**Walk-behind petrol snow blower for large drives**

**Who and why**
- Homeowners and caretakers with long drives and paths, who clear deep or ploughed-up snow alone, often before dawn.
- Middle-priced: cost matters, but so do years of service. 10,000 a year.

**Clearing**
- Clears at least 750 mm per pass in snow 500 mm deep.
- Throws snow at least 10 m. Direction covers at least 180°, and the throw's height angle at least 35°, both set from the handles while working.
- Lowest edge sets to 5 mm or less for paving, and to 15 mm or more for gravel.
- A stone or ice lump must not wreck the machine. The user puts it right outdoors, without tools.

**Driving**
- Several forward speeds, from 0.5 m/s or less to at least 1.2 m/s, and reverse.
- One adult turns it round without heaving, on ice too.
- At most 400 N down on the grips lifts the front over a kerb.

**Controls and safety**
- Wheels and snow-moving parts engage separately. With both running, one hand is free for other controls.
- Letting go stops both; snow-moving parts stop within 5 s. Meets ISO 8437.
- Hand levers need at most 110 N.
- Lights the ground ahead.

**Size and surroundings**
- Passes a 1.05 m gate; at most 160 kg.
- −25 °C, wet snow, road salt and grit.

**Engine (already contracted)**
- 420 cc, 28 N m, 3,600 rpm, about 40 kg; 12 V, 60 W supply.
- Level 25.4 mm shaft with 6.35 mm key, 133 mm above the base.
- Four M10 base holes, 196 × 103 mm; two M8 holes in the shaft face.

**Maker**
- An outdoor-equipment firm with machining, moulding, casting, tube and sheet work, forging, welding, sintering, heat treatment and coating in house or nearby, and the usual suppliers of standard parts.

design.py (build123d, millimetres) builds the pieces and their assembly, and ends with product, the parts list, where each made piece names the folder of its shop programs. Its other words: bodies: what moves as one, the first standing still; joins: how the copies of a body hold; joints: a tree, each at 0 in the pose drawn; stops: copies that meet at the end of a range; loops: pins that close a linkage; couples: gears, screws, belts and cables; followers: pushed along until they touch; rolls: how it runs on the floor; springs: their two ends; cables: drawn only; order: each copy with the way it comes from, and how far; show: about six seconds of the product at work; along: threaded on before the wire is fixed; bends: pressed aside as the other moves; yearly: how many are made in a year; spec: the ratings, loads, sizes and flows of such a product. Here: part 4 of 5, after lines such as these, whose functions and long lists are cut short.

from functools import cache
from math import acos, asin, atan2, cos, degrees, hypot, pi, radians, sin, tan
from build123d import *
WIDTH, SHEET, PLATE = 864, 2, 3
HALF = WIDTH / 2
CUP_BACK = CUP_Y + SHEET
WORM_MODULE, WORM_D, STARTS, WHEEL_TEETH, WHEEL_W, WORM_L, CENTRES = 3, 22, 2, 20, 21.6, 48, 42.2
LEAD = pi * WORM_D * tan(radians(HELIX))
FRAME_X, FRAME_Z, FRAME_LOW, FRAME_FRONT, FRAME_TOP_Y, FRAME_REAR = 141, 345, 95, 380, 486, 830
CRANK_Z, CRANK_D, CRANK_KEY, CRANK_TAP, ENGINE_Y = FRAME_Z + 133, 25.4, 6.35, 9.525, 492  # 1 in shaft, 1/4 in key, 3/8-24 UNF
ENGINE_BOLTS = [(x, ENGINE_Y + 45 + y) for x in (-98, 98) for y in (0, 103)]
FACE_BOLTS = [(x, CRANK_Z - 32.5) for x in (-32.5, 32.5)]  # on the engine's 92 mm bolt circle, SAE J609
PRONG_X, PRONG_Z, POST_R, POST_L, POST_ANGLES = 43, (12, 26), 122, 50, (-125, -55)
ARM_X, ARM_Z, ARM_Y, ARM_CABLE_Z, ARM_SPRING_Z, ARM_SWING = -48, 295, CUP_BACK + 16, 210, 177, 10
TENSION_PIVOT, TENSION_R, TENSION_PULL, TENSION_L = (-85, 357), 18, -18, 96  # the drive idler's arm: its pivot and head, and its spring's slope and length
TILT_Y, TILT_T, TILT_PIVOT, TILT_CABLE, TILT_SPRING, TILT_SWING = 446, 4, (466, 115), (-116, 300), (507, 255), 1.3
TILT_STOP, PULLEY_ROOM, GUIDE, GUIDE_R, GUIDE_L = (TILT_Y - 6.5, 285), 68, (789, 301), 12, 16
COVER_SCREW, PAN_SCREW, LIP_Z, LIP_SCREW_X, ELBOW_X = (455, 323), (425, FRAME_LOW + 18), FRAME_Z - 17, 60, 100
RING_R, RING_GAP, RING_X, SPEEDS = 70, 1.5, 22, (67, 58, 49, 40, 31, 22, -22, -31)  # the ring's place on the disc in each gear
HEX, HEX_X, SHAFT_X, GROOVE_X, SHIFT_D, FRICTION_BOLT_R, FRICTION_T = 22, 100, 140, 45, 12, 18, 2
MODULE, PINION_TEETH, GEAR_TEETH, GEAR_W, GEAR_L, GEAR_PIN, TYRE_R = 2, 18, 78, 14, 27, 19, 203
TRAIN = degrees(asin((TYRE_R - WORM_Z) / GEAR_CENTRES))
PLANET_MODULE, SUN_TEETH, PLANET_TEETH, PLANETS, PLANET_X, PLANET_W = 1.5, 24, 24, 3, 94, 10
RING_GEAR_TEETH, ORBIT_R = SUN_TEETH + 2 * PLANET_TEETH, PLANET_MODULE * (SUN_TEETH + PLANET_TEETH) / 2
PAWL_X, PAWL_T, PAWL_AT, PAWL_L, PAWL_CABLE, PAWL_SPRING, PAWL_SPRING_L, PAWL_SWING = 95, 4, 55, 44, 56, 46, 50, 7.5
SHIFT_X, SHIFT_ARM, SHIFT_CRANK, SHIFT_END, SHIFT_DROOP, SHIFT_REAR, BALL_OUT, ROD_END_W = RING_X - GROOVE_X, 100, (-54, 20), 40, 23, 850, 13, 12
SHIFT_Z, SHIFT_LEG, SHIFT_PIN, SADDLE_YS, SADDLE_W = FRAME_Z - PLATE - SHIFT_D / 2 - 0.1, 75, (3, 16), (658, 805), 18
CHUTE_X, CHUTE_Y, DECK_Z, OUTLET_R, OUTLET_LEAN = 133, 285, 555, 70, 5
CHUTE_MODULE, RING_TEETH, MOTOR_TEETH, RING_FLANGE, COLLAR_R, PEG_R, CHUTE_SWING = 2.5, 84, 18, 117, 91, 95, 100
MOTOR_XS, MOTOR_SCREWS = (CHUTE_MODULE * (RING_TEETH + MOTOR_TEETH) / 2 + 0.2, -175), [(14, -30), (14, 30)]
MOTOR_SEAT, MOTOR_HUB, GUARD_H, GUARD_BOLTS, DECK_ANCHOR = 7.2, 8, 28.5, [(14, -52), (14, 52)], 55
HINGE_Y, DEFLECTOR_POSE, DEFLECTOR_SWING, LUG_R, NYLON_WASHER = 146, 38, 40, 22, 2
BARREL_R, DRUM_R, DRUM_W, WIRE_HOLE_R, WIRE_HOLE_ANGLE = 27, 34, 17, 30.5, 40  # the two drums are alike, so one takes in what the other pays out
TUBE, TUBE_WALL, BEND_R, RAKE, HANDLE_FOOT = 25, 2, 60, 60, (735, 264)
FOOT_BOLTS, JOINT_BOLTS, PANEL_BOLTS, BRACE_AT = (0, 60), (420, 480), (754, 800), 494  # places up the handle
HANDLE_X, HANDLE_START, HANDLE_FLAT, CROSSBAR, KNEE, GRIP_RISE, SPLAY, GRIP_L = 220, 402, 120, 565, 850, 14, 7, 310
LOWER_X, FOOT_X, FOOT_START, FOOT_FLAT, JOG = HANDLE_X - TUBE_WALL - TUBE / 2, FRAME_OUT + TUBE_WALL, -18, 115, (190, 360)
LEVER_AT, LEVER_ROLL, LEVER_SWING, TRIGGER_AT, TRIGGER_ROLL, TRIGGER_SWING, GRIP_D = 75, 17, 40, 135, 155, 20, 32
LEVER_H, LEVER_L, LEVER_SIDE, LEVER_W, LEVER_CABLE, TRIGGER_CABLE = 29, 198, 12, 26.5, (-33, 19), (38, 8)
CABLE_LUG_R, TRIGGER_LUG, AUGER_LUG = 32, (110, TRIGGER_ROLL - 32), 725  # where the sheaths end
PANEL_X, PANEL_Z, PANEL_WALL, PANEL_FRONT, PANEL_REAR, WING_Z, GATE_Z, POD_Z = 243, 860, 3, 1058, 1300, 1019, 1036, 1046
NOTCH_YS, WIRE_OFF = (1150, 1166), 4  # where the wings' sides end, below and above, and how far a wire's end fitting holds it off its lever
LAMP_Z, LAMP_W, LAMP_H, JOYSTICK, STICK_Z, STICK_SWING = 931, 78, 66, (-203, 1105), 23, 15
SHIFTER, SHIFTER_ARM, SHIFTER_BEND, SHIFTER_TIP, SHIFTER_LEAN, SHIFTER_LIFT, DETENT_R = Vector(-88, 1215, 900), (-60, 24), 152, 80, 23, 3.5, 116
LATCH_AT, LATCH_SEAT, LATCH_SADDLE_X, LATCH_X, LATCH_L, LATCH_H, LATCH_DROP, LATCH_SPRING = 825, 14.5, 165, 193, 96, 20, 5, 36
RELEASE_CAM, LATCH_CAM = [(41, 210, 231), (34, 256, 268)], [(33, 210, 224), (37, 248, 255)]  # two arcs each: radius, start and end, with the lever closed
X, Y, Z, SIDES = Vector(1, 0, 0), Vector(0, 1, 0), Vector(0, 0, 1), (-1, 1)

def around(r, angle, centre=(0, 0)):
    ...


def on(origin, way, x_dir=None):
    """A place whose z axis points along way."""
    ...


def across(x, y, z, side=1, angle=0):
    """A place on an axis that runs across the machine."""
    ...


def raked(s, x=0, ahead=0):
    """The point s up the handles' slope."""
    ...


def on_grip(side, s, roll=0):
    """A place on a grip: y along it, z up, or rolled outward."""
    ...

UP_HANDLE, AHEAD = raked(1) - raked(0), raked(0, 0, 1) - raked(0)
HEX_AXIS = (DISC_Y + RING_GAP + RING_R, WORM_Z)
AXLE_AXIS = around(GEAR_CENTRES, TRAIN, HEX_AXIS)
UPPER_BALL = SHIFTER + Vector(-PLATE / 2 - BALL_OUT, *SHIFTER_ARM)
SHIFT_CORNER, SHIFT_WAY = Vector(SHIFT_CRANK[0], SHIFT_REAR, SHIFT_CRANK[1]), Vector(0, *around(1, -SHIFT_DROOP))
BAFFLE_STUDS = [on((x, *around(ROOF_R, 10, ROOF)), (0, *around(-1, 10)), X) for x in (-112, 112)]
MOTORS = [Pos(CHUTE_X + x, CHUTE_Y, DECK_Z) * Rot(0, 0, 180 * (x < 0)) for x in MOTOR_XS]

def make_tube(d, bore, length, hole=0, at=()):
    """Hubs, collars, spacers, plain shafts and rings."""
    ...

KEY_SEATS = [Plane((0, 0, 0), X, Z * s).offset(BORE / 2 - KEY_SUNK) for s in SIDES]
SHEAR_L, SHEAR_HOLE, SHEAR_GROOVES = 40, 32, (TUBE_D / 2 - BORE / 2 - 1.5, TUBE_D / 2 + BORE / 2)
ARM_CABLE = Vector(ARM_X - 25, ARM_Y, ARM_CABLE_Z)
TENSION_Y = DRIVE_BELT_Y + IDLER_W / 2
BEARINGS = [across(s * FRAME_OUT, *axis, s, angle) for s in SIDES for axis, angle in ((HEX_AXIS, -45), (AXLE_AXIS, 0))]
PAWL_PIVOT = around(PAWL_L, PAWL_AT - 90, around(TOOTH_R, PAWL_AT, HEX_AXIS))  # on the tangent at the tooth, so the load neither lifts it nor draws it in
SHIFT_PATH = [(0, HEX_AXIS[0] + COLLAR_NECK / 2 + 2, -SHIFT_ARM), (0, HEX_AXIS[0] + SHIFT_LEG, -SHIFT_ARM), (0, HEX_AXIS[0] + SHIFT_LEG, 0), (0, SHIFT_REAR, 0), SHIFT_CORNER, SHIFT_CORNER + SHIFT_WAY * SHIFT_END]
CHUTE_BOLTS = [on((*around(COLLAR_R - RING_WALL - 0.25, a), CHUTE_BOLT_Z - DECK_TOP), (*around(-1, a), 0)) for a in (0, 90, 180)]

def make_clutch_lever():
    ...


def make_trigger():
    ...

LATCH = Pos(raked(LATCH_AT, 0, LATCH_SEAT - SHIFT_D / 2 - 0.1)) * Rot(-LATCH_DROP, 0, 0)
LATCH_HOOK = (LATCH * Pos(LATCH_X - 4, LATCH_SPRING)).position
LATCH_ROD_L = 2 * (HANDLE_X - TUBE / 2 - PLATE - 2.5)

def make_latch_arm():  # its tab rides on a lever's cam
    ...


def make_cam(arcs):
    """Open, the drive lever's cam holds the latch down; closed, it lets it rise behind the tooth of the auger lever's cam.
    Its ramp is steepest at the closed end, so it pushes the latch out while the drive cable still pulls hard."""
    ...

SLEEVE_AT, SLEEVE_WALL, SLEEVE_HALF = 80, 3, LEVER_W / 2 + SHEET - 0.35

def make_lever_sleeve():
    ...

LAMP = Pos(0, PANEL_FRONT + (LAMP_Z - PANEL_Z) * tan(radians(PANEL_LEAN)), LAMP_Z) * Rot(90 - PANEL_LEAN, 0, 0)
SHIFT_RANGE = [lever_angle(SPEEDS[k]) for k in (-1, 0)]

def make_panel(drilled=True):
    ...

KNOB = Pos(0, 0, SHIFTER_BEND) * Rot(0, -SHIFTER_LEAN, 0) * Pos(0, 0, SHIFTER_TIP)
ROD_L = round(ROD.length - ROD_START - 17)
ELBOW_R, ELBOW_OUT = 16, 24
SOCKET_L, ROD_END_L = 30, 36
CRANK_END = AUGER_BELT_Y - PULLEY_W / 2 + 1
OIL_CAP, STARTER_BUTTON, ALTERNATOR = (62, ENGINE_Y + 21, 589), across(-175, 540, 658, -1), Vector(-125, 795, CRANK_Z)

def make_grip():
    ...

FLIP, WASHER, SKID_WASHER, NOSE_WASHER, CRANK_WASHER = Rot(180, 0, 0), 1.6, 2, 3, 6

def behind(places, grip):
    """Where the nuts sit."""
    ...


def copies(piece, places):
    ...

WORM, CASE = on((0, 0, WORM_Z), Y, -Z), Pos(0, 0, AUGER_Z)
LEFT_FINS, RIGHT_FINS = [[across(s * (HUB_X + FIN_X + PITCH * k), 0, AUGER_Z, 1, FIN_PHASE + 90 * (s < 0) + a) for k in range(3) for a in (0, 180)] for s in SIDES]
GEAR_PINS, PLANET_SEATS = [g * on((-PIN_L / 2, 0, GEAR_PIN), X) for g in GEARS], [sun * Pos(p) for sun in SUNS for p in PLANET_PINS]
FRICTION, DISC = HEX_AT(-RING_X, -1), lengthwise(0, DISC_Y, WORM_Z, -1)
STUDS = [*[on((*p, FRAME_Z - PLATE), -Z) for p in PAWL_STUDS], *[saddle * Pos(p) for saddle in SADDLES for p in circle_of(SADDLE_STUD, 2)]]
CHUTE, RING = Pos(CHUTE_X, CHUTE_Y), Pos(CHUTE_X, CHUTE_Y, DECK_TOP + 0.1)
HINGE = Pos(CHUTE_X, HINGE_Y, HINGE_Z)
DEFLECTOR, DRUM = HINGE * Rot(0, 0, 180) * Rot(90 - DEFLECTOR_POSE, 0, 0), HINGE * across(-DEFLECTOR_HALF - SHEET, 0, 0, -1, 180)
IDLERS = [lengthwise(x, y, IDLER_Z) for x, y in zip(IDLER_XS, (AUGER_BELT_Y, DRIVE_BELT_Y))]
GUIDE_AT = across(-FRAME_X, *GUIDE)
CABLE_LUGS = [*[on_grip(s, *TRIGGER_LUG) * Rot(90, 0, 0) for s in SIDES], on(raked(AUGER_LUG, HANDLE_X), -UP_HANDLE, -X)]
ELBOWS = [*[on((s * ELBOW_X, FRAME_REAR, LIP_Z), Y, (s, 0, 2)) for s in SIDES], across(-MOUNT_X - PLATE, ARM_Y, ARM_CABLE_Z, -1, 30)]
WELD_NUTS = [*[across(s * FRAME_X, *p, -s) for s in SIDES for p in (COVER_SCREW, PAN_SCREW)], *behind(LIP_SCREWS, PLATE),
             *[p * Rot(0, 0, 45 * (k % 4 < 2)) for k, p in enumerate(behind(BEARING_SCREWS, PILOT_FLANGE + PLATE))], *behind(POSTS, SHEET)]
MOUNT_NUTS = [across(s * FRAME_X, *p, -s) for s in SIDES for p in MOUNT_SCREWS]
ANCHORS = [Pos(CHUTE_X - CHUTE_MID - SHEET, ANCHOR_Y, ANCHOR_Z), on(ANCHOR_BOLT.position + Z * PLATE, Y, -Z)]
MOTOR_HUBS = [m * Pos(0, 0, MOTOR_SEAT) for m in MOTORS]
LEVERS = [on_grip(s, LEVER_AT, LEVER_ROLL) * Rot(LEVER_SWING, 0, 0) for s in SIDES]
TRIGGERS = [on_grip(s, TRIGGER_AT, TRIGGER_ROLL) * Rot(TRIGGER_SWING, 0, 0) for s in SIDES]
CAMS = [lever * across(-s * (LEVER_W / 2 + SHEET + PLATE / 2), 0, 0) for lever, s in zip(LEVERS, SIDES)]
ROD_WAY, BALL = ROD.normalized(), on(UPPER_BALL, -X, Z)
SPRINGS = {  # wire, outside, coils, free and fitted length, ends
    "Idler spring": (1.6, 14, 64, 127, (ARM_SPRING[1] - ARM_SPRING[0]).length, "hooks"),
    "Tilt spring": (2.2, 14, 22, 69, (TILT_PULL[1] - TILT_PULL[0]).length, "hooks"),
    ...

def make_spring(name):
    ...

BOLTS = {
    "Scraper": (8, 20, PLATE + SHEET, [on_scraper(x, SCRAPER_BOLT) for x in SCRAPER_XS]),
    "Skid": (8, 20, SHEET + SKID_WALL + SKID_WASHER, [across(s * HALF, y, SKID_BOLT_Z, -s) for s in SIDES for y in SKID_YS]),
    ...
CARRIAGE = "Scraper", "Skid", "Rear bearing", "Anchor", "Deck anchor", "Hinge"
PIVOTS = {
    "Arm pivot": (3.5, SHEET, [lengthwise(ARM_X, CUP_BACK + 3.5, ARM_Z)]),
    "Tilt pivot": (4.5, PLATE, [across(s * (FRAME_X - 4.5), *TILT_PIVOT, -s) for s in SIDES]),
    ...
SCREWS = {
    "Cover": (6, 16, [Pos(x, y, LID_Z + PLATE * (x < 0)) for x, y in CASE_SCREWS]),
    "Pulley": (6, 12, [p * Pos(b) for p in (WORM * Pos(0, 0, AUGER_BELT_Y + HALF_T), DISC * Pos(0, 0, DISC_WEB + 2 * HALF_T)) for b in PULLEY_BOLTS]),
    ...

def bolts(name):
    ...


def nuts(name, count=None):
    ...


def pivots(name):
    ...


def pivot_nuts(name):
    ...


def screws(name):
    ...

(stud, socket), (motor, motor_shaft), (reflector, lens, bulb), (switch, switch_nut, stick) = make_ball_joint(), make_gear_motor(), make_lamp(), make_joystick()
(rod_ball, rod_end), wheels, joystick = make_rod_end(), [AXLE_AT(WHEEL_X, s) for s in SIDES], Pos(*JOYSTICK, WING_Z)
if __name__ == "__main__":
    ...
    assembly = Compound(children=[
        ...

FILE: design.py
        *copies(make_grip(), [on_grip(s, 0) * Rot(-90, 0, 0) for s in SIDES]),  # Grip
        *copies(make_clutch_lever(), LEVERS),  # Clutch lever

        *copies(make_lever_sleeve(), [p * Pos(0, SLEEVE_AT, LEVER_H + SHEET - LEVER_SIDE / 2) * Rot(-90, 0, 0) for p in LEVERS]),  # Lever sleeve
        *copies(make_trigger(), TRIGGERS),  # Trigger
        CAMS[0] * make_cam(RELEASE_CAM),  # Release cam-1
        CAMS[1] * make_cam(LATCH_CAM),  # Latch cam-1
        LATCH * across(-LATCH_ROD_L / 2, 0, 0) * make_tube(SHIFT_D, 0, LATCH_ROD_L),  # Latch rod-1
        *copies(make_latch_arm(), [LATCH * Rot(0, 180, 0), LATCH]),  # Latch arm
        on(LATCH_HOOK, AHEAD) * make_spring("Latch spring"),  # Latch spring-1
        Location() * make_panel(),  # Panel-1
        *copies(make_tube(12, 6.2, 6.4), [across(*raked(at, s * (HANDLE_X + TUBE / 2)), s) for s in SIDES for at in PANEL_BOLTS]),  # Panel spacer
        LAMP * reflector,  # Headlamp-1
        LAMP * lens,  # Lamp lens-1
        LAMP * bulb,  # Bulb-1
        joystick * switch,  # Joystick-1
        joystick * switch_nut,  # Joystick nut-1
        joystick * stick,  # Joystick knob-1
        *bolts("Scraper"),  # Scraper bolt
        *nuts("Scraper"),  # Scraper nut
        *bolts("Skid"),  # Skid bolt
        *nuts("Skid"),  # Skid nut
        *bolts("Rear bearing"),  # Rear bearing bolt
        *nuts("Rear bearing"),  # Rear bearing nut
        *bolts("Anchor"),  # Anchor bolt
        *nuts("Anchor"),  # Anchor nut
        *bolts("Deck anchor"),  # Deck anchor bolt
        *nuts("Deck anchor"),  # Deck anchor nut
        *bolts("Keeper"),  # Keeper bolt
        *nuts("Keeper"),  # Keeper nut
        *bolts("Guard"),  # Guard bolt
        *nuts("Guard"),  # Guard nut
        *bolts("Quadrant"),  # Quadrant bolt
        *nuts("Quadrant"),  # Quadrant nut
        *bolts("Hinge"),  # Hinge bolt
        *nuts("Hinge", 1),  # Hinge nut
        *bolts("Auger bearing"),  # Auger bearing bolt
        *nuts("Auger bearing"),  # Auger bearing nut
        *bolts("Stay"),  # Stay bolt
        *nuts("Stay"),  # Stay nut
        *bolts("Idler"),  # Idler bolt
        *nuts("Idler"),  # Idler nut
        *bolts("Wheel"),  # Wheel bolt
        *nuts("Wheel"),  # Wheel nut
        *bolts("Chute"),  # Chute bolt
        *nuts("Chute"),  # Chute nut
        *bolts("Foot"),  # Foot bolt
        *nuts("Foot"),  # Foot nut
        *bolts("Handle"),  # Handle bolt
        *nuts("Handle"),  # Handle nut
        *bolts("Brace"),  # Brace bolt
        *nuts("Brace"),  # Brace nut
        *bolts("Panel"),  # Panel bolt
        *nuts("Panel"),  # Panel nut
        *bolts("Lever"),  # Lever bolt
        *nuts("Lever"),  # Lever nut
        *bolts("Trigger"),  # Trigger bolt
        *nuts("Trigger"),  # Trigger nut
        *bolts("Tool clip"),  # Tool clip bolt
        *nuts("Tool clip"),  # Tool clip nut
        *pivots("Arm pivot"),  # Arm pivot
        *pivot_nuts("Arm pivot"),  # Arm pivot nut
        *pivots("Tilt pivot"),  # Tilt pivot
        *pivot_nuts("Tilt pivot"),  # Tilt pivot nut
        *pivots("Tilt stop"),  # Tilt stop
        *pivot_nuts("Tilt stop"),  # Tilt stop nut
        *pivots("Guide pivot"),  # Guide pivot
        *pivot_nuts("Guide pivot"),  # Guide pivot nut
        *pivots("Tension pivot"),  # Tension pivot
        *pivot_nuts("Tension pivot"),  # Tension pivot nut
        *pivots("Pawl pivot"),  # Pawl pivot
        *pivot_nuts("Pawl pivot"),  # Pawl pivot nut
        *pivots("Shift pivot"),  # Shift pivot
        *pivot_nuts("Shift pivot"),  # Shift pivot nut
        *copies(make_tube(18, 6.4, WASHER), [p * Pos(0, 0, -WASHER) for p in SCREWS["Belt cover"][2] + BOLTS["Quadrant"][3]]),  # Wide washer
        *screws("Cover"),  # Cover screw
        *screws("Pulley"),  # Pulley screw
        *screws("Friction"),  # Friction screw
        *screws("Nose"),  # Nose screw
        *screws("Belt keeper"),  # Belt keeper screw
        *screws("Bearing"),  # Bearing screw
        *screws("Rod end"),  # Rod end screw
        *screws("Pan"),  # Pan screw
        *screws("Mount"),  # Mount screw
        *screws("Belt cover"),  # Belt cover screw
    ])


# ---- The product ----

def named(*entries):
    """Names of copies: "Gear" is Gear-1, "Gear-2" itself, and "Gear-1:3" the first three."""
    names = []
    for entry in entries:
        name, _, numbers = entry.partition("-")
        first, _, last = (numbers or "1").partition(":")
        names += [name] if name[0] == "@" else [f"{name}-{k}" for k in range(int(first), int(last or first) + 1)]
    return names


def made(material, finish, *names, **more):
    return {name: {"folder": name.lower().replace(" ", "_"), "material": material, "finish": finish, **more} for name in names}


def bought(what, finish, material, *names, **more):
    return {name: {"bought": what, "finish": finish, "material": material, **more} for name in names}


def thread(d, start, end, male=True):
    pitch = {5: 0.8, 6: 1, 8: 1.25, CRANK_TAP: 1.058, 10: 1.5, 16: 1}[d]
    start, end = [(0, 0, p) if isinstance(p, (int, float)) else tuple(p) for p in (start, end)]
    return {"male": male, "d": d, "pitch": pitch, "from": start, "to": end}


BLACK, RED, GREY, DARK, ZINC, GOLD = "#0a0c14 paint", "#c4101a paint", "#3e3e42 plastic", "#202022 plastic", "zinc steel", "brass"
SCARLET, STEEL, STRONG_STEEL, SHEET_STEEL, SHAFT_STEEL, ALLOY_STEEL = "#e03030 plastic", "mild steel S235", "structural steel S355", "steel DC01", "steel C45", "alloy steel 42CrMo4"
ENGINE = "snow engine 420 cc 10 kW with tank, muffler, starter, and alternator with rectifier 12 V 60 W"
PIECES = {
    **made(SHEET_STEEL, BLACK, "Housing back", "Housing top", "Left side plate", "Right side plate", "Impeller cup", "Outlet", "Chute deck", "Baffle", "Stay lug", "Brace lug", "Mount plate", "Stay",
           "Frame", "Frame cover", "Idler bracket", "Chute", "Deflector", "Cable anchor", "Left bracket", "Right bracket", "Clutch lever"),
    **made(SHEET_STEEL, RED, "Left fin", "Right fin", "Impeller plate", "Impeller blade", "Trigger"),
    **made(SHEET_STEEL, ZINC, "Gear cover", "Pulley half", "Friction plate", "Tension arm", "Belt keeper", "Quadrant"),
    **made(STRONG_STEEL, BLACK, "Scraper", "Lower handle", "Left handle", "Right handle", "Cable lug", "Release cam", "Latch cam"),
    **made(STRONG_STEEL, ZINC, "Idler arm", "Tilt plate", "Panel brace", "Latch arm"),
    **made(STEEL, BLACK, "Brace"),
    **made(STEEL, RED, "Auger hub", "Impeller hub"),
    **made(STEEL, ZINC, "Axle tube", "Latch rod", "Pawl bracket"),
    **made(STEEL, ZINC, "Shift shaft", threads=[thread(8, SHIFT_PATH[-1], SHIFT_PATH[-1] - SHIFT_WAY * 15.5, False)]),
    **made(STEEL, GOLD, "Shift rod", threads=[thread(8, 0, 20), thread(8, ROD_L, ROD_L - 20)]),
    **made(SHAFT_STEEL, ZINC, "Auger shaft"),
    **made(SHAFT_STEEL, BLACK, "Shift lever"),
    **made(SHAFT_STEEL, "blackened steel", "Hexagon shaft", "Pawl"),
    **made(ALLOY_STEEL, ZINC, "Half axle"),
    **made(ALLOY_STEEL, "blackened steel", "Worm shaft"),
    **made("cold-heading steel C10C", GOLD, "Shear pin"),
    **made("sintered steel", "steel", "Pulley adapter", "Crank pulley", "Friction hub", "Shift collar", "Sun gear", "Planet", "Ring gear", "Carrier", "Gear"),
    **made("sintered stainless steel", "steel", "Chute pinion", "Motor drum"),
    **made("sintered bronze", "bronze", "Bush", "Flange bearing"),
    **made("phosphor bronze", "bronze", "Worm wheel"),
    **made("aluminium A380", "aluminium", "Gear case", "Drive disc"),
    **made("HDPE", GREY, "Skid"),
    **made("HDPE", SCARLET, "Cleanout tool"),
    **made("PP", GREY, "Panel", "Belt cover", "Pinion guard"),
    **made("PA6", DARK, "Auger bearing", "Short spacer", "Spacer", "Keeper"),
    **made("PA6", "light grey plastic", "Hub bushing"),
    **made("PA6-GF30", DARK, "Chute ring", "Cable drum"),
    **made("TPE", SCARLET, "Lever sleeve"),
    **made("rubber", "black rubber", "Friction ring"),
    **made("spring steel", "steel", *SPRINGS),
    **bought(ENGINE, "aluminium", "aluminium", "Engine", grams=28000,
             threads=[*[thread(10, (*p, FRAME_Z), (*p, FRAME_Z + 22), False) for p in ENGINE_BOLTS], *[thread(8, (x, ENGINE_Y, z), (x, ENGINE_Y + 17, z), False) for x, z in FACE_BOLTS]]),
    **bought(ENGINE, "steel", "steel", "Crankshaft", threads=[thread(CRANK_TAP, (0, CRANK_END, CRANK_Z), (0, CRANK_END + 27, CRANK_Z), False)]),
    **bought(ENGINE, DARK, "steel", "Fan housing", "Muffler", "Muffler guard", grams=1500),
    **bought(ENGINE, GREY, "HDPE", "Fuel tank", grams=2000),
    **bought(ENGINE, SCARLET, "PP", "Filler cap", "Starter button"),
    **bought(ENGINE, "#f09a10 plastic", "PP", "Oil cap"),
    **bought(ENGINE, ZINC, "steel", "Engine screw"),
    **bought(ENGINE, DARK, "PA6", "Alternator socket"),
    **bought("snow wheel 16 x 6.5-8", "light grey paint", "steel", "Rim", grams=1800),
    **bought("snow wheel 16 x 6.5-8", "black rubber", "rubber", "Tyre", grams=3200),
    **bought("snap-in headlamp 12 V 20 W", "chrome", "PC", "Headlamp", grams=60),
    **bought("snap-in headlamp 12 V 20 W", "clear", "glass", "Lamp lens", "Bulb"),
    **bought("four-way reversing joystick switch 12 V 5 A", DARK, "PA6", "Joystick", threads=[thread(16, 10, -PANEL_WALL)]),
    **bought("four-way reversing joystick switch 12 V 5 A", SCARLET, "PA6", "Joystick knob"),
    **bought("bezel nut M16x1", DARK, "PA6", "Joystick nut", threads=[thread(16, 0, 7, False)]),
    **bought("flanged ball bearing unit, bore 20", ZINC, "steel", "Rear bearing", "Rear bearing ring"),
    **bought("double-row ball bearing 3201-2RS", "steel", "steel", "Disc bearing", "Disc bearing ring", "Nose bearing", "Nose bearing ring"),
    **bought("deep groove ball bearing 61907-2RS", "steel", "steel", "Shift bearing", "Shift bearing ring"),
    **bought("drawn cup needle bearing HK 2820", "steel", "steel", "Needle bearing"),
    **bought("flat idler pulley 50 mm on a ball bearing", ZINC, "steel", "Idler sleeve", "Idler wheel"),
    **bought("angle joint DIN 71802 M8", GOLD, "steel", "Ball stud", threads=[thread(8, -BALL_OUT, -BALL_OUT - 14)]),
    **bought("angle joint DIN 71802 M8", GOLD, "steel", "Ball socket", threads=[thread(8, X * SOCKET_L, X * 14, False)]),
    **bought("rod end ISO 12240-4 K, M8 female", ZINC, "steel", "Rod end", threads=[thread(8, X * ROD_END_L, X * 20, False)]),
    **bought("rod end ISO 12240-4 K, M8 female", "steel", "steel", "Rod end ball"),
    **bought("wrapped bush 20 x 23 x 20", "bronze", "bronze", "Carrier bush"),
    **bought("wrapped bush 8 x 10 x 8", "bronze", "bronze", "Planet bush"),
    **bought("hardened and ground pin 8 f7 x 16", "steel", "steel", "Planet pin"),
    **bought("aramid V-belt 4L400", "black rubber", "rubber", "Auger belt"),
    **bought("aramid V-belt 4L390", "black rubber", "rubber", "Drive belt"),
    **bought("nylon cable pulley 32 mm", DARK, "PA6", "Guide pulley"),
    **bought("Bowden elbow adjuster M6, 90 degrees", ZINC, "steel", "Cable elbow", threads=[thread(6, 0, -12)]),
    **bought("circlip DIN 472 32 x 1.2", "blackened steel", "spring steel", "Circlip", flexible=True),
    **bought("circlip DIN 472 55 x 2", "blackened steel", "spring steel", "Collar circlip", flexible=True),
    **bought("circlip DIN 471 35 x 1.5", "blackened steel", "spring steel", "Hub circlip", flexible=True),
    **bought("weld screw DIN 34817 M5 x 12", BLACK, "steel", "Baffle stud", threads=[thread(5, 1, 12)]),
    **bought("weld stud ISO 13918 PT M6 x 16", ZINC, "steel", "Weld stud", threads=[thread(6, 1.5, 16)]),
    **bought(f"shoulder screw 8 x {POST_L} M6", GOLD, "steel", "Belt post", threads=[thread(6, -POST_L, -POST_L - 11)]),
    **bought("square weld nut DIN 928 M6", BLACK, "steel", "Weld nut", threads=[thread(6, 0, 5, False)]),
    **bought("square weld nut DIN 928 M8", BLACK, "steel", "Mount nut", threads=[thread(8, 0, 6.5, False)]),
    **bought("hexagon screw 3/8-24 UNF x 1 in", GOLD, "steel", "Crank bolt", threads=[thread(CRANK_TAP, -1, -25.4)]),
    **bought("brake lining 11 x 26 x 8", "#504840 plastic", "bakelite", "Brake pad"),
    **bought("shaft seal 20 x 35 x 7", "black rubber", "rubber NBR", "Lip seal"),
    **bought("shaft seal 20 x 30 x 7", "black rubber", "rubber NBR", "Small lip seal"),
    **bought("shaft seal 28 x 35 x 4", "black rubber", "rubber NBR", "Worm seal"),
    **bought("end cap 35 x 7", "#3c3c3e plastic", "rubber NBR", "Case plug"),
    **bought("spring pin ISO 8752 8 x 28", "blackened steel", "spring steel", "Spring pin"),
    **bought("spring pin ISO 8752 3 x 6", "blackened steel", "spring steel", "Detent pin"),
    **bought("spring pin ISO 8752 3 x 16", "blackened steel", "spring steel", "Knob pin", "Shift pin"),
    **bought("bow-tie clip 1.8 mm", GOLD, "spring steel", "Pin clip", flexible=True),
    **bought("stainless tool spring clip 28 mm", "steel", "spring steel", "Tool clip", flexible=True),
    **bought("parallel key DIN 6885 B 6 x 6 x 20", "steel", "steel", "Wheel key"),

    **bought("parallel key 1/4 x 1/4 in", "steel", "steel", "Crank key"),
    **bought("washer ISO 7093 M6", GOLD, "steel", "Wide washer"),
    **bought("thick washer 34 x 10 x 6", ZINC, "steel", "Crank washer"),
    **bought("washer ISO 7093 M8", GOLD, "steel", "Skid washer"),
    **bought("thick washer DIN 7349 M6", ZINC, "steel", "Nose washer"),
    **bought("nylon washer 24 x 8.4 x 2", DARK, "PA6", "Knob washer", "Hinge washer"),
    **bought("spacer 18 x 12.2 x 4", ZINC, "steel", "Disc spacer"),
    **bought("spacer 12 x 6.2 x 6.4", DARK, "PA6", "Panel spacer"),
    **bought("saddle clamp 12 mm", ZINC, "steel", "Saddle"),
    **bought("lever knob 46 mm for a flat blade", "#303034 plastic", "PP", "Shift knob"),
    **bought("wing knob M8 with nylon lock nut", "#303034 plastic", "PA6", "Wing knob", threads=[thread(8, 0, 30, False)]),
    **bought("handle grip for 25 mm tube", "black rubber", "rubber", "Grip"),
    **bought("cable tie 8 mm", DARK, "PA6", "Cable tie"),
    "Baffle nut": {"bought": "ISO7040 M5", "finish": "blackened steel"},
    **{name: {"bought": size, "finish": GOLD} for name, size in {"Stud washer": "ISO7089 M6", "Stud nut": "ISO7040 M6", "Shift washer": "ISO7089 M8", "Washer": "ISO7089 M6", "Engine bolt": "ISO4017 M10x20", "Disc bolt": "ISO4017 M12x30",
       "Disc nut": "ISO4035 M12", "Rod nut": "ISO4035 M8", "Elbow nut": "ISO4035 M6", "Ball nut": "ISO7040 M8", "Shaft nut": "ISO7040 M6", "Motor bolt": "ISO4017 M6x12"}.items()}}
for what, motor, shaft in (("worm gear motor 12 V 30 W 5 Nm 30 rpm with thermal cut-out", "Gear motor", "Motor shaft"), ("worm gear motor 12 V 6 W 5 Nm 3 rpm with thermal cut-out", "Deflector motor", "Deflector shaft")):
    PIECES |= bought(what, DARK, "aluminium", motor, grams=550, threads=[thread(6, (*p, 0), (*p, -11), False) for p in MOTOR_SCREWS])
    PIECES |= bought(what, "steel", "steel", shaft, threads=[thread(6, MOTOR_SEAT + MOTOR_HUB, MOTOR_SEAT + MOTOR_HUB + 9.5)])
for name, (d, length, *_) in BOLTS.items():
    PIECES |= {f"{name} bolt": {"bought": f"ISO4017 M{d}x{length}", "finish": GOLD}, f"{name} nut": {"bought": f"ISO7040 M{d}", "finish": GOLD}}
    if name in CARRIAGE:
        PIECES |= bought(f"carriage bolt M8x{length}, short neck", GOLD, "steel", f"{name} bolt", threads=[thread(8, -2, -length)])
PIECES["Chute bolt"]["finish"] = "blackened steel"
for name, (shoulder, *_) in PIVOTS.items():
    PIECES |= bought(f"shoulder screw 8 x {shoulder} M6", GOLD, "steel", name, threads=[thread(6, -shoulder, -shoulder - 11)])
    PIECES[f"{name} nut"] = {"bought": "ISO7040 M6", "finish": GOLD}
for name, (d, length, _) in SCREWS.items():
    PIECES[f"{name} screw"] = {"bought": f"ISO4017 M{d}x{length}", "finish": GOLD}

HANDS = ("left", -1, 1), ("right", 1, 2)  # as seen from the front: side and copy number

BODIES = {
    "frame": named("Frame"),
    "crank": named("Crankshaft", "Crank pulley-1:2", "Crank key", "Crank washer", "Crank bolt"),
    "impeller": named("Worm shaft", "Nose bearing ring", "Nose washer", "Nose screw", "Impeller hub", "Impeller plate", "Impeller blade-1:4", "Spring pin-1:2", "Rear bearing ring", "Pulley adapter", "Pulley half-1:2", "Pulley screw-1:4"),
    "auger": named("Auger shaft", "Wheel key-1:2", "Worm wheel", "Auger hub-1:6", "Left fin-1:6", "Right fin-1:6", "Hub bushing-1:12", "Short spacer-1:2", "Spacer-1:6", "Shear pin-1:6", "Pin clip-1:6"),
    "idler arm": named("Idler arm", "Brake pad", "Idler sleeve", "Idler bolt", "Idler nut"),
    "tension arm": named("Tension arm", "Idler sleeve-2", "Idler bolt-2", "Idler nut-2"),
    "tilt plate": named("Tilt plate", "Disc bearing ring", "Disc spacer", "Disc bolt", "Disc nut"),
    "auger idler": named("Idler wheel-1"),
    "drive idler": named("Idler wheel-2"),
    "guide pulley": named("Guide pulley"),
    "disc": named("Drive disc", "Disc bearing", "Circlip", "Pulley half-3:4", "Pulley screw-5:8"),
    "hexagon shaft": named("Hexagon shaft", "Sun gear-1:2"),
    "friction wheel": named("Friction hub", "Friction plate-1:2", "Friction ring", "Friction screw-1:3", "Shift bearing ring", "Hub circlip"),
    "shift collar": named("Shift collar", "Shift bearing", "Collar circlip"),
    "shift shaft": named("Shift shaft", "Shift pin-1:2", "Rod end ball", "Rod end screw"),
    "shift rod": named("Shift rod", "Rod nut-1:2", "Rod end", "Ball socket"),
    "shift lever": named("Shift lever", "Detent pin", "Shift knob", "Knob pin", "Ball stud", "Ball nut"),
    "latch": named("Latch rod", "Latch arm-1:2"),
    "chute": named("Chute ring", "Chute", "Chute bolt-1:3", "Chute nut-1:3", "Cable anchor", "Anchor bolt", "Anchor nut", "Hinge bolt-1:2", "Hinge nut", "Hinge washer-1:2", "Knob washer", "Wing knob"),
    "deflector": named("Deflector", "Cable drum"),
    "chute motor": named("Motor shaft", "Chute pinion", "Washer", "Shaft nut"),
    "deflector motor": named("Deflector shaft", "Motor drum", "Washer-2", "Shaft nut-2"),
    "joystick": named("Joystick knob"),
    **{f"planet {n}": [f"Planet-{n}", f"Planet bush-{n}"] for n in range(1, 2 * PLANETS + 1)}}
CAM_NAMES, CLUSTERS = ("Release cam", "Latch cam"), [range(1 + PLANETS * k, 1 + PLANETS * (k + 1)) for k in range(2)]
for (hand, s, k), cam, cluster in zip(HANDS, CAM_NAMES, CLUSTERS):
    BODIES |= {f"{hand} wheel": named(f"Half axle-{k}", f"Gear-{k}", f"Spring pin-{k + 2}", f"Rim-{k}", f"Tyre-{k}", f"Wheel bolt-{k}", f"Wheel nut-{k}"),
               f"{hand} carrier": named(f"Carrier-{k}", f"Carrier bush-{k}", *[f"Planet pin-{n}" for n in cluster]), f"{hand} ring gear": [f"Ring gear-{k}"], f"{hand} pawl": [f"Pawl-{k}"],
               f"{hand} lever": named(f"Clutch lever-{k}", f"Lever sleeve-{k}", cam), f"{hand} trigger": [f"Trigger-{k}"]}


def joins(how, piece, *others):
    return [[*named(piece), other, how] for other in named(*others)]


JOINS = [
    *joins("weld", "Housing back", "Housing top", "Left side plate", "Right side plate", "Impeller cup", "Stay lug", "Brace lug-1:2", "Baffle stud-1:2"),
    *joins("weld", "Housing top", "Left side plate", "Right side plate"),
    *joins("weld", "Impeller cup", "Outlet", "Mount plate-1:2", "Weld nut-15:16"),
    *joins("weld", "Outlet", "Chute deck"),
    *joins("weld", "Frame", "Idler bracket", "Weld nut-1:14", "Mount nut-1:4", "Weld stud-1:6"),
    *joins("weld", "Panel brace", "Weld stud-7:10"),
    *joins("weld", "Latch rod", "Latch arm-1:2"),
    *joins("weld", "Pulley half-1", "Pulley half-2"),
    *joins("weld", "Pulley half-3", "Pulley half-4"),
    *joins("weld", "Left handle", "Cable lug"),
    *joins("weld", "Right handle", "Cable lug-2:3"),
    *joins("weld", "Impeller plate", "Impeller hub", "Impeller blade-1:4"),
    *[j for k in range(6) for j in joins("weld", f"Auger hub-{k + 1}", f"{'Left' if k < 3 else 'Right'} fin-{k % 3 * 2 + 1}:{k % 3 * 2 + 2}")],
    *joins("press", "Gear case", "Bush-1:2", "Needle bearing", "Nose bearing", "Lip seal", "Small lip seal", "Worm seal", "Case plug"),
    *joins("press", "Worm shaft", "Spring pin-1:2"),
    *joins("press", "Drive disc", "Disc bearing"),
    *joins("press", "Friction hub", "Shift bearing ring"),
    *joins("press", "Shift shaft", "Shift pin-1:2"),
    *[[f"Planet-{n}", f"Planet bush-{n}", "press"] for n in range(1, 2 * PLANETS + 1)],
    *joins("press", "Shift lever", "Detent pin", "Knob pin"),
    *joins("glue", "Idler arm", "Brake pad"),
    *joins("snap", "Panel", "Headlamp"),
    *joins("snap", "Cleanout tool", "Tool clip-1:2")]
for (hand, s, k), cam, cluster in zip(HANDS, CAM_NAMES, CLUSTERS):
    handle, lever = f"{hand.title()} handle-1", f"Clutch lever-{k}"
    JOINS += [*joins("press", f"Carrier-{k}", f"Carrier bush-{k}", *[f"Planet pin-{n}" for n in cluster]), [f"Half axle-{k}", f"Spring pin-{k + 2}", "press"],
              [handle, f"Grip-{k}", "press"], [f"Cable tie-{k}", handle, "tie"], [lever, f"Lever sleeve-{k}", "press"], *joins("weld", lever, cam)]


def joint(name, at, axis, on="frame", type="hinge", **more):
    return {"name": name, "type": type, "on": on, "moves": name, "at": tuple(at), "axis": tuple(axis), **more}


def couple(follows, drive, *between, **more):
    return {"follows": follows, "drive": drive, "between": named(*between), **more}


def pulls(drive, follows, ratio):
    return {"follows": follows, "drive": drive, "ratio": ratio, "cable": True}


def stop(joint, at, *between):
    return {"joint": joint, "at": at, "between": named(*between)}


def spring(name, start, end):
    return {"copy": named(name)[0], "from": [start[0], tuple(start[1])], "to": [end[0], tuple(end[1])]}


CHUTE_RATIO, GEAR_RATIO, CARRIER_RATIO = MOTOR_TEETH / RING_TEETH, PINION_TEETH / GEAR_TEETH, SUN_TEETH / (SUN_TEETH + RING_GEAR_TEETH)
JOINTS = [
    joint("crank", (0, 0, CRANK_Z), -Y),
    joint("impeller", WORM.position, -Y),
    joint("auger", CASE.position, X),
    joint("idler arm", (ARM_X, CUP_BACK, ARM_Z), Y, range=[0, ARM_SWING]),
    joint("auger idler", IDLERS[0].position, Y, "idler arm"),
    joint("tilt plate", (0, *TILT_PIVOT), -X, range=[0, TILT_SWING]),
    joint("tension arm", (TENSION_PIVOT[0], TENSION_Y, TENSION_PIVOT[1]), Y, range=[-5, 15]),
    joint("drive idler", IDLERS[1].position, Y, "tension arm"),
    joint("guide pulley", GUIDE_AT.position, X),
    joint("disc", DISC.position, -Y, "tilt plate"),
    joint("hexagon shaft", (0, *HEX_AXIS), X),
    joint("friction wheel", FRICTION.position, X, "hexagon shaft", "slide", range=[SPEEDS[-1] - RING_X, SPEEDS[0] - RING_X]),
    joint("shift collar", FRICTION.position, X, "friction wheel"),
    joint("latch", LATCH.position, X, range=[-1, LATCH_DROP + 1]),
    joint("shift lever", SHIFTER, X, type="turn-slide", range={"slide": [-SHIFTER_LIFT, 0], "turn": SHIFT_RANGE}, after={"shift lever.slide": -SHIFTER_LIFT},
          holds_by=named("Detent pin", "Quadrant")),
    joint("shift rod", UPPER_BALL, ROD_WAY, "shift lever", "ball"),
    joint("shift shaft", (SHIFT_X, SHIFT_REAR, SHIFT_Z), Y),
    joint("chute", RING.position, Z, range=[-CHUTE_SWING, CHUTE_SWING]),
    joint("chute motor", MOTORS[0].position, -Z, range=[s * CHUTE_SWING / CHUTE_RATIO for s in SIDES], holds_by=named("Gear motor", "Motor shaft")),
    joint("deflector", HINGE.position, X, "chute", range=[0, DEFLECTOR_SWING]),
    joint("deflector motor", MOTORS[1].position, Z, range=[0, DEFLECTOR_SWING], holds_by=named("Deflector motor", "Deflector shaft"))]
COUPLES = [
    couple("impeller", "crank", "Pulley half", "Crank pulley", belt="Auger belt-1"),  # only while the idler is pulled in
    couple("auger", "impeller", "Worm wheel", "Worm shaft", ratio=STARTS / WHEEL_TEETH),
    couple("disc", "crank", "Pulley half-3", "Crank pulley-2", belt="Drive belt-1"),
    couple("hexagon shaft", "disc", "Friction ring", "Drive disc", friction=True, ratio=-RING_X / RING_R),  # in first gear, and only while the disc is tilted onto the ring
    pulls("right lever", "idler arm", ARM_SWING / LEVER_SWING),  # the last 7 mm of the lever's pull stretch the cable's spring, to 300 N at the latch
    pulls("left lever", "tilt plate", TILT_SWING / LEVER_SWING),  # the last 17 mm stretch the cable's spring, to 230 N
    couple("chute", "chute motor", "Chute ring", "Chute pinion", ratio=CHUTE_RATIO),
    pulls("deflector motor", "deflector", 1)]
STOPS = [
    stop("idler arm", 0, "Brake pad", "Auger belt"),
    stop("tilt plate", 0, "Tilt plate", "Tilt stop"),
    stop("shift lever.slide", 0, "Shift lever", "Quadrant"),
    stop("shift lever.slide", -SHIFTER_LIFT, "Shift lever", "Panel"),
    *[stop("shift lever.turn", at, "Shift lever", "Panel") for at in SHIFT_RANGE],
    *[stop("chute", s * CHUTE_SWING, "Chute ring", "Chute deck") for s in SIDES],
    *[stop("deflector", at, "Cable drum", "Chute") for at in (0, DEFLECTOR_SWING)]]
FOLLOWERS = [{"joint": "friction wheel", "between": named("Shift collar", "Shift shaft"), "pushed": True},
             {"joint": "tension arm", "between": named("Idler wheel-2", "Drive belt"), "toward": 1},
             {"joint": "latch", "between": named("Latch arm", "Release cam"), "toward": 1}]
for (hand, s, k), lever, trigger, cluster in zip(HANDS, LEVERS, TRIGGERS, CLUSTERS):
    JOINTS += [joint(f"{hand} wheel", (0, *AXLE_AXIS), X),
               joint(f"{hand} carrier", (0, *HEX_AXIS), X),
               *[joint(f"planet {n}", PLANET_SEATS[n - 1].position, X, f"{hand} carrier") for n in cluster],
               joint(f"{hand} ring gear", (0, *HEX_AXIS), X, after={f"{hand} trigger": TRIGGER_SWING}, holds_by=[f"Pawl-{k}", f"Ring gear-{k}"]),
               joint(f"{hand} pawl", (0, *PAWL_PIVOT), -X, range=[0, PAWL_SWING]),
               joint(f"{hand} lever", lever.position, -lever.x_axis.direction, range=[0, LEVER_SWING]),
               joint(f"{hand} trigger", trigger.position, -trigger.x_axis.direction, range=[0, TRIGGER_SWING])]
    COUPLES += [couple(f"{hand} carrier", "hexagon shaft", f"Planet-{cluster[0]}", f"Sun gear-{k}", ratio=CARRIER_RATIO, planet=True),  # while the pawl holds the ring gear
                *[couple(f"planet {n}", "hexagon shaft", f"Planet-{n}", f"Sun gear-{k}", ratio=(CARRIER_RATIO - 1) * SUN_TEETH / PLANET_TEETH, planet=True) for n in cluster],
                couple(f"{hand} wheel", f"{hand} carrier", f"Gear-{k}", f"Carrier-{k}", ratio=-GEAR_RATIO),
                pulls(f"{hand} trigger", f"{hand} pawl", PAWL_SWING / TRIGGER_SWING)]
    STOPS += [stop(f"{hand} lever", 0, f"Clutch lever-{k}", f"{hand.title()} handle"), stop(f"{hand} lever", LEVER_SWING, f"Lever sleeve-{k}", f"Grip-{k}"),
              stop(f"{hand} trigger", 0, f"Trigger-{k}", f"{hand.title()} handle"), stop(f"{hand} trigger", TRIGGER_SWING, f"Trigger-{k}", f"Grip-{k}"),
              stop(f"{hand} pawl", 0, f"Pawl-{k}", f"Ring gear-{k}")]
JOINTS += [joint("joystick", (*JOYSTICK, WING_Z + STICK_Z), Z, type="ball", range=[-STICK_SWING, STICK_SWING])]


def cable(d, finish, *points):
    """Each point lies on the frame, unless a body is named with it."""
    points = [(p[0], Vector(p[1])) if isinstance(tuple(p)[0], str) else ("frame", Vector(p)) for p in points]
    ways = [points[min(k + 1, len(points) - 1)][1] - points[max(k - 1, 0)][1] for k in range(len(points))]
    return {"d": d, "finish": finish, "through": [[body, tuple(p), tuple(way.normalized())] for (body, p), way in zip(points, ways)]}


def spots(place, *points):
    return [(place * Pos(p)).position for p in points]


def eye(body, place, hole, side):
    """A wire's end in a lever's hole."""
    return body, *spots(place, (side * (LEVER_W / 2 + SHEET + WIRE_OFF), *hole))


def bowden(start, lug, route, elbow, end):
    """A wire from eye to eye, and its sheath from the lug on the handle to the elbow in the frame."""
    sheath = [*spots(lug, (0, CABLE_LUG_R, PLATE / 2), (0, CABLE_LUG_R, 15)), *route, *spots(elbow, (ELBOW_OUT + 15, 0, ELBOW_OUT), (ELBOW_OUT, 0, ELBOW_OUT))]
    turn = [(x, 0, z) for x, z in (around(ELBOW_R, a, (ELBOW_R, ELBOW_OUT - ELBOW_R)) for a in (90, 120, 150, 180))]
    return [cable(2, WIRE, start, *spots(lug, (0, CABLE_LUG_R, -PLATE)), *sheath, *spots(elbow, *turn, (0, 0, 0), (0, 0, -12)), end), cable(5, SHEATH, *sheath)]


def wrap(place, s, drum, holder, takes_in):
    """A wire's end on a drum: from its hole round the barrel, to where it leaves."""
    end, bend, tangent = spots(place, *[(*around(r, 90 + s * a), z) for r, a, z in ((WIRE_HOLE_R, WIRE_HOLE_ANGLE, -3), (BARREL_R + 1, 83, -4), (BARREL_R + 1, 93, -4))])
    return (drum, end), (drum if takes_in else holder, bend), (holder, tangent)


WIRE, SHEATH = "steel", "black rubber"
# The clutch cables are bought with a spring and a threaded end, and the deflector's with adjusters; these aren't drawn
CABLES = [cable(2, WIRE, eye("left lever", LEVERS[0], LEVER_CABLE, 1), *spots(GUIDE_AT, *[(*around(GUIDE_R + 1, a), 11) for a in (-30, -60, -90)]), ("tilt plate", (TILT_CABLE[0], TILT_Y + TILT_T, TILT_CABLE[1]))),
          *bowden(eye("right lever", LEVERS[1], LEVER_CABLE, 1), CABLE_LUGS[2], [raked(612, HANDLE_X, -28), raked(JOG[1], LOWER_X, -28), (140, 895, 335), (0, 885, 270), (-120, 868, 272), (-166, 815, 280), (-168, 700, 282), (-168, 540, 270)],
                  ELBOWS[2], ("idler arm", ARM_CABLE))]
for (hand, s, _), trigger, lug, elbow in zip(HANDS, TRIGGERS, CABLE_LUGS, ELBOWS):
    route = [raked(at, s * x, ahead) for at, x, ahead in ((830, 228, -36), (770, 202, -18), (700, 202, -14), (612, 211, -16), (JOG[1], LOWER_X, -18), (JOG[0] + 50, FOOT_X + 14, -20))]
    CABLES += bowden(eye(f"{hand} trigger", trigger, TRIGGER_CABLE, -s), lug, route, elbow, (f"{hand} pawl", (s * ELBOW_X, PAWL_PIVOT[0], PAWL_PIVOT[1] + PAWL_CABLE)))
for s in SIDES:  # two wires tilt the deflector; their sheaths rise before the tank, and reach the chute near its axis
    sheath = [*spots(ANCHORS[1], *[(-13, -s * 24, z) for z in (21.5, 35)]), (s * 8 - 44, 415, 576), *[(x, 440, z - s * 3) for x, z in ((-30, 591), (41, 635), (CHUTE_X - 20, 715))],
              *[("chute", p) for p in ((CHUTE_X - 15, CHUTE_Y + 25, 890 + s * 4), (62, CHUTE_Y + 15, 880 + s * 4), (44, CHUTE_Y - 5, 872 + s * 4),
                                        *spots(ANCHORS[0], (-7, s * 24 + 30, -20 + s * 6), (-13, s * 24, 8), (-13, s * 24, 18.5)))]]
    start, end = wrap(MOTOR_HUBS[1] * Pos(0, 0, MOTOR_HUB), s, "deflector motor", "frame", s < 0), wrap(DRUM * Pos(0, 0, DRUM_W), s, "deflector", "chute", s > 0)
    CABLES += [cable(2, WIRE, *start, *sheath, *end[::-1]), cable(6, SHEATH, *sheath)]

for lead in SIDES:  # feed and return
    alternator, switch_at = [ALTERNATOR + (x, 3 * lead, 0) for x in (-12, -28)], Vector(*JOYSTICK, WING_Z - 32)
    harness = [raked(s, inset - HANDLE_X, ahead + 2 * lead) for s, inset, ahead in ((550, 22, 22), (612, 17, 0), (660, 19, 0), (715, 28, 14))]
    rise = raked(765, 24 - HANDLE_X, 29 + 2 * lead)
    CABLES += [cable(3, SHEATH, *alternator, (-170, 860, 600), *harness, (-40, 1125, 895), *spots(LAMP, (8 * lead, 0, -34))),
               cable(3, SHEATH, *alternator, (-174, 860, 600), *harness, rise, switch_at + (8 * lead, -8, 0)),
               *[cable(3, SHEATH, switch_at + (8 * lead, 8 * k, 0), rise, *harness[::-1], (-182, 860, 560), (-170, 600, 400), (-160, 400, 450), *[(x, 367, 480 + 2 * lead) for x in (-100, 60, 190)[:3 - 2 * k]],
                       *spots(m, (18, 8 * lead, -118), (18, 8 * lead, -100))) for k, m in enumerate(MOTORS)]]
# Slit nylon conduit, 10 mm inside and 13 outside, covers the leads by the engine; its two branches meet at the handle
FORK, ABOVE_FORK = raked(550, 22 - HANDLE_X, 22), raked(612, 17 - HANDLE_X, 0)
for points in ((ALTERNATOR + (-12, 0, 0), ALTERNATOR + (-28, 0, 0), (-172, 860, 600), FORK, ABOVE_FORK),
               (ABOVE_FORK, FORK, (-182, 860, 560), (-170, 600, 400), (-160, 400, 450), (-100, 367, 480))):
    conduit = cable(13, SHEATH, *points)
    CABLES.append({**conduit, "through": conduit["through"][1:-1]})  # the outermost points only set the ways of its ends


def put(way, travel, *names, **more):
    return {"put": named(*names), "from": tuple(way), "travel": travel, **more}


def first(*names):
    return {"put": named(*names)}


def lead_in(name, *moves, **more):
    return {"put": named(*name.split(", ")), "path": [tuple(move) for move in moves], **more}


def group(name, *steps):
    return {"group": name, "steps": list(steps)}


def along(name, places, travel, only=None):
    """Copies that come in along their own z axes; those that share a way go in together."""
    ways = {}
    for k, place in enumerate(places, 1):
        if not only or k in only:
            ways.setdefault(tuple(round(v, 5) + 0 for v in place.z_axis.direction), []).append(f"{name}-{k}")
    return [put(way, travel, *names) for way, names in ways.items()]


def bolt_in(name, only=None):
    return along(f"{name} bolt", BOLTS[name][3], BOLTS[name][1] + 2, only)


def nut_on(name, only=None):
    _, length, grip, places = BOLTS[name]
    return along(f"{name} nut", behind(places, grip), length - grip + 2, only)


def bolted(name, only=None):
    return bolt_in(name, only) + nut_on(name, only)


def pivoted(name):
    shoulder, _, places = PIVOTS[name]
    return along(name, places, shoulder + 13) + along(f"{name} nut", behind(places, 0), 11)


def screwed(name, only=None):
    return along(f"{name} screw", SCREWS[name][2], SCREWS[name][1] + 2, only)


def on_studs(*only):
    return along("Stud washer", STUDS, 16, only) + along("Stud nut", STUDS, 16, only)


def segment(k):
    side, fins, places = (-1, "Left fin", LEFT_FINS) if k < 3 else (1, "Right fin", RIGHT_FINS)
    return [group(f"segment {k + 1}", first(f"Auger hub-{k + 1}"), *[put(places[n].x_axis.direction, 40, f"{fins}-{n + 1}") for n in (k % 3 * 2, k % 3 * 2 + 1)],
                  put(-X * side, 16, f"Hub bushing-{2 * k + 1}"), put(X * side, 16, f"Hub bushing-{2 * k + 2}")),
            put(X * side, HALF, f"@segment {k + 1}"), put(X * side, HALF, f"Spacer-{k + 1}")]

REARWARD, STUD_WAY = Vector(0, *around(1, TRAIN)), BAFFLE_STUDS[0].z_axis.direction
ORDER = [
    first("Housing back"), put(-STUD_WAY, 20, "Baffle stud-1:2"), group("cup", first("Impeller cup"), put(Z, 320, "Outlet"), put(-Y, 10, "Weld nut-15:16")), put(Y, 250, "@cup"),
    put(-X, 30, "Left side plate"), put(X, 30, "Right side plate"), put(Z, 60, "Housing top"), put(Z, 80, "Chute deck"),
    put(-Y, 420, "Stay lug"), put(Y, 200, "Brace lug-1:2", "Mount plate-1:2"), put(-Y, 320, "Scraper"), *bolted("Scraper"), *bolt_in("Skid"),
    *[put(X * s, 30, f"Skid-{k}") for _, s, k in HANDS], *along("Skid washer", behind(BOLTS["Skid"][3], 0), 16), *nut_on("Skid"),
    group("idler", first("Idler arm"), put(Y, 40, "Idler sleeve", "Idler wheel"), *bolted("Idler", [1])),
    put(Y, 60, "@idler"), *pivoted("Arm pivot"), *bolt_in("Rear bearing"),
    group("augers", first("Gear case"), put(Y, 30, "Needle bearing"), lead_in("Bush-2", -X * 18, Z * 100), put(Z, 110, "Worm wheel"), group("shaft", first("Auger shaft"), *along("Wheel key", [p.location for p in KEY_SEATS], 10)),
          put(-X, HALF + 40, "@shaft"), put(-X, HALF, "Bush"), put(-Y, 36, "Nose bearing", "Nose bearing ring"),
          lead_in("Worm shaft", Y * 3 * LEAD, Y * 80, lead=-LEAD, at=tuple(WORM.position)), put(-Y, 20, "Nose washer"), *screwed("Nose"),
          put(-X, HALF, "Lip seal"), put(X, HALF, "Small lip seal"), put(Y, 370, "Worm seal"), put(-Y, 10, "Case plug"), put(Z, 10, "Gear cover"), put(Z, 10, "Stay"), *screwed("Cover"),
          group("impeller", first("Impeller hub"), put(Y, 30, "Impeller plate"), put(-Y, 70, "Impeller blade-1:4")), put(Y, 210, "@impeller"), put(Z, 32, "Spring pin"),
          *[put(X * s, HALF, f"Short spacer-{k}") for _, s, k in HANDS], *[step for k in range(6) for step in segment(k)],
          put(Z, SHEAR_L + 2, "Shear pin-1:6"), put(X, 18, "Pin clip-1:3"), put(-X, 18, "Pin clip-4:6"), *[put(X * s, 30, f"Auger bearing-{k}") for _, s, k in HANDS]),
    put(-Y, 640, "@augers"), *bolted("Auger bearing"), *bolted("Stay"), lead_in("Baffle", STUD_WAY * 10.5, X * 190, -Y * 50, Z * 52, -Y * 350), put(STUD_WAY, 10, "Baffle nut-1:2"),
    put(Y, 70, "Rear bearing", "Rear bearing ring"), *nut_on("Rear bearing"), put(Y, 70, "Idler spring"), put(-X, 20, "Cable elbow-3"), put(X, 10, "Elbow nut-3"),
    put(Y, 70, "Pulley adapter"), put(Z, 40, "Spring pin-2"),
    group("auger pulley", first("Pulley half"), put(Y, 20, "Pulley half-2")), put(Y, 60, "@auger pulley"), *screwed("Pulley", range(1, 5)), put(Z, 90, "Brake pad"), put(Y, 20, "Belt post-1:2"),
    put(Z, 70, "Chute ring"), put(Z, 70, "Keeper-1:4"), *bolt_in("Keeper"), lead_in("Keeper nut-1:2", -Z * 14, Y * 150), *nut_on("Keeper", [3, 4]),
    *[lead_in(motor, -Z * 26, Y * 220) for motor in ("Gear motor, Motor shaft", "Deflector motor, Deflector shaft")], put(Z, 14, "Motor bolt-1:4"),
    group("chassis", first("Frame"), put(-Y, 110, "Idler bracket"), *along("Weld nut", WELD_NUTS[:14], 10), *along("Mount nut", MOUNT_NUTS, 10), put(-Z, 20, "Weld stud-1:6"),
          group("tensioner", first("Tension arm"), put(-Y, 30, "Idler sleeve-2", "Idler wheel-2"), *bolted("Idler", [2])), put(-Y, 30, "@tensioner"), *pivoted("Tension pivot"), put(Y, 30, "Tension spring"),
          put(Z, 30, "Engine", "Crankshaft", "Fan housing", "Fuel tank", "Filler cap", "Oil cap", "Muffler", "Muffler guard", "Engine screw-1:3", "Starter button", "Alternator socket"), put(-Z, 22, "Engine bolt-1:4"),
          put(-Y, 100, "Belt keeper"), *screwed("Belt keeper"), put(Z, 8, "Crank key"), put(-Y, 100, "Crank pulley-2"), put(-Y, 60, "Crank pulley"), put(-Y, 30, "Crank washer"), put(-Y, 30, "Crank bolt"),
          group("disc", first("Drive disc"), put(-Y, 22, "Disc bearing", "Disc bearing ring"), put(-Y, 10, "Circlip"), group("drive pulley", first("Pulley half-3"), put(-Y, 20, "Pulley half-4")), put(-Y, 20, "@drive pulley"),
                *screwed("Pulley", range(5, 9)), put(-Y, 10, "Disc spacer"), put(-Y, 90, "Tilt plate"), put(Y, 48, "Disc bolt"), put(-Y, 14, "Disc nut")),
          put(-Z, 270, "@disc"), *pivoted("Tilt pivot"), *pivoted("Tilt stop"), lead_in("Tilt spring", X * 8, -Z * 250), {"put": named("Drive belt"), "in_place": "wound"},
          group("pawls", first("Pawl bracket"), *[put(X * s, 20, f"Pawl-{k}") for _, s, k in HANDS], *pivoted("Pawl pivot"), *[put(X * s, 20, f"Pawl spring-{k}") for _, s, k in HANDS]),
          put(-Z, 260, "@pawls"), *on_studs(1, 2),
          group("drive shaft", first("Hexagon shaft"),
                group("collar", first("Shift collar"), put(X, 20, "Shift bearing", "Shift bearing ring"), put(X, 10, "Collar circlip")),
                group("friction wheel", first("Friction hub"), put(-X, 25, "@collar"), put(-X, 12, "Hub circlip"), put(X, 10, "Friction plate"), put(X, 14, "Friction ring"), put(X, 14, "Friction plate-2"), *screwed("Friction")), put(X, 190, "@friction wheel"),
                *[step for (hand, s, k), cluster in zip(HANDS, CLUSTERS) for step in (
                    group(f"{hand} cluster", first(f"Carrier-{k}"), put(X * s, 24, f"Carrier bush-{k}"), put(-X * s, 10, *[f"Planet pin-{n}" for n in cluster]), put(-X * s, 20, f"Ring gear-{k}"),
                          *[group(f"planet {n}", first(f"Planet-{n}"), put(X * s, 12, f"Planet bush-{n}")) for n in cluster], *[put(-X * s, 20, f"@planet {n}") for n in cluster]),
                    put(X * s, 55, f"Sun gear-{k}"), put(X * s, 55, f"@{hand} cluster"))]),
          put(-Z, 230, "@drive shaft"), *along("Flange bearing", BEARINGS, 30), *screwed("Bearing"),
          group("shift shaft", first("Shift shaft"), put(X, 20, "Shift pin-1:2")), put(-Z, 270, "@shift shaft"), put(-Z, 20, "Saddle-1:2"), *on_studs(3, 4, 5, 6),
          put(REARWARD, 180, "Gear-1:2"), put(-Z, 130, "Axle tube"), *[put(X * s, 170, f"Half axle-{k}") for _, s, k in HANDS], put(REARWARD, 32, "Spring pin-3:4"),
          put(UP_HANDLE, 200, "Lower handle"), *[lead_in(f"Foot bolt-{2 * k - 1}:{2 * k}", -X * s * 22, -Z * 30, Y * 130) for _, s, k in HANDS], *nut_on("Foot"),
          put(Y, 60, "Guide pulley"), *pivoted("Guide pivot"), put(Y, 20, "Cable elbow-1:2"), put(-Y, 12, "Elbow nut-1:2"),
          put(-Z, 260, "Frame cover"), *screwed("Pan"), *[put(X * s, 160, f"Rim-{k}", f"Tyre-{k}") for _, s, k in HANDS], *bolted("Wheel")),
    put(Y, 100, "@chassis"), *screwed("Mount"), {"put": named("Auger belt"), "in_place": "wound"},
    lead_in("Belt cover", Z * 31, Vector(-0.59, 0, 1) * 180), *[put(X * s, 10, f"Wide washer-{k}") for _, s, k in HANDS], *screwed("Belt cover"),
    put(Z, 70, "Chute pinion", "Motor drum"), put(Z, 12, "Washer-1:2"), put(Z, 12, "Shaft nut-1:2"),
    *bolt_in("Deck anchor"), put(Z, 20, "Cable anchor-2"), *nut_on("Deck anchor"),
    group("chute", first("Chute"), put(DEFLECTOR.z_axis.direction, 200, "Deflector"), put(-Y, 80, "Hinge washer-1:2"), *bolt_in("Hinge"), put(-X, 40, "Cable drum"), *nut_on("Hinge", [1]),
          put(X, 40, "Knob washer"), put(X, 40, "Wing knob"), *bolt_in("Anchor"), put(-X, 30, "Cable anchor"), *nut_on("Anchor")),
    put(Z, 60, "@chute"), *[lead_in(f"Chute bolt-{k}", p.z_axis.direction * 60, Z * 60, -Y * 200) for k, p in enumerate(CHUTE_BOLTS, 1)], *nut_on("Chute"),
    put(Z, 70, "Pinion guard"), put(Z, 30, "Washer-3:4"), *bolted("Guard"),
    *[group(f"{hand} handle", first(f"{hand.title()} handle"), *[put(CABLE_LUGS[k - 1].y_axis.direction, 20, f"Cable lug-{k}") for k in lugs]) for hand, lugs in (("left", [1]), ("right", [2, 3]))],
    *[put(X * s, 60, name) for hand, s, _ in HANDS for name in (f"@{hand} handle", f"{hand.title()} bracket")], *bolted("Handle"), *[put(X * s, 30, f"Brace-{k}") for _, s, k in HANDS], *bolted("Brace"),
    *[step for (hand, s, k), lever, cam in zip(HANDS, LEVERS, CAM_NAMES) for step in (
        group(f"{hand} lever", first(f"Clutch lever-{k}"), put(lever.x_axis.direction * -s, 10, cam), put(lever.y_axis.direction, 130, f"Lever sleeve-{k}")),
        put(on_grip(s, 0).y_axis.direction, 160, f"Grip-{k}"), put(lever.z_axis.direction, 70, f"@{hand} lever"),
        put(on_grip(s, 0, TRIGGER_ROLL).z_axis.direction, 50, f"Trigger-{k}"))], *bolted("Lever"), *bolted("Trigger"),
    group("panel", first("Panel"),
          lead_in("Shift lever", -Z * (SHIFTER.Z + SHIFTER_BEND - GATE_Z + 4.5), Vector(sin(radians(SHIFTER_LEAN)), 0, -cos(radians(SHIFTER_LEAN))) * SHIFTER_TIP, -Z * 130),
          put(-Z, 190, "Quadrant"), put(Z, 15, "Wide washer-3:4"), *bolted("Quadrant"), lead_in("Detent pin", -X * 10, -Y * 20, -Z * 170), put(-Z, 60, "Shift spring"), put(-Z, 60, "Shift washer"), *pivoted("Shift pivot"),
          put(KNOB.z_axis.direction, 32, "Shift knob"), put(KNOB.x_axis.direction, 30, "Knob pin"),
          put(-Y, 50, "Headlamp", "Lamp lens", "Bulb"), put(-Z, 220, "Joystick", "Joystick knob"), put(Z, 60, "Joystick nut")),
    group("interlock", first("Panel brace"), put(-AHEAD, 20, "Weld stud-7:10"), group("latch", first("Latch rod"), put(LATCH.y_axis.direction, 20, "Latch arm-1:2")),
          put(-AHEAD, 40, "@latch"), put(-AHEAD, 20, "Saddle-3:4"), *on_studs(7, 8, 9, 10), put(-AHEAD, 50, "Latch spring")),
    put(-Y, 280, "@panel"), put(-Z, 130, "Panel spacer-1:4"), lead_in("@interlock", -Z * 12, -Y * 10, -Z * 150), *bolted("Panel"),
    group("link", first("Shift rod"), put(-ROD_WAY, 20, "Rod nut"), put(ROD_WAY, 20, "Rod nut-2"), put(-ROD_WAY, 16, "Rod end", "Rod end ball"), put(ROD_WAY, 16, "Ball stud", "Ball socket")),
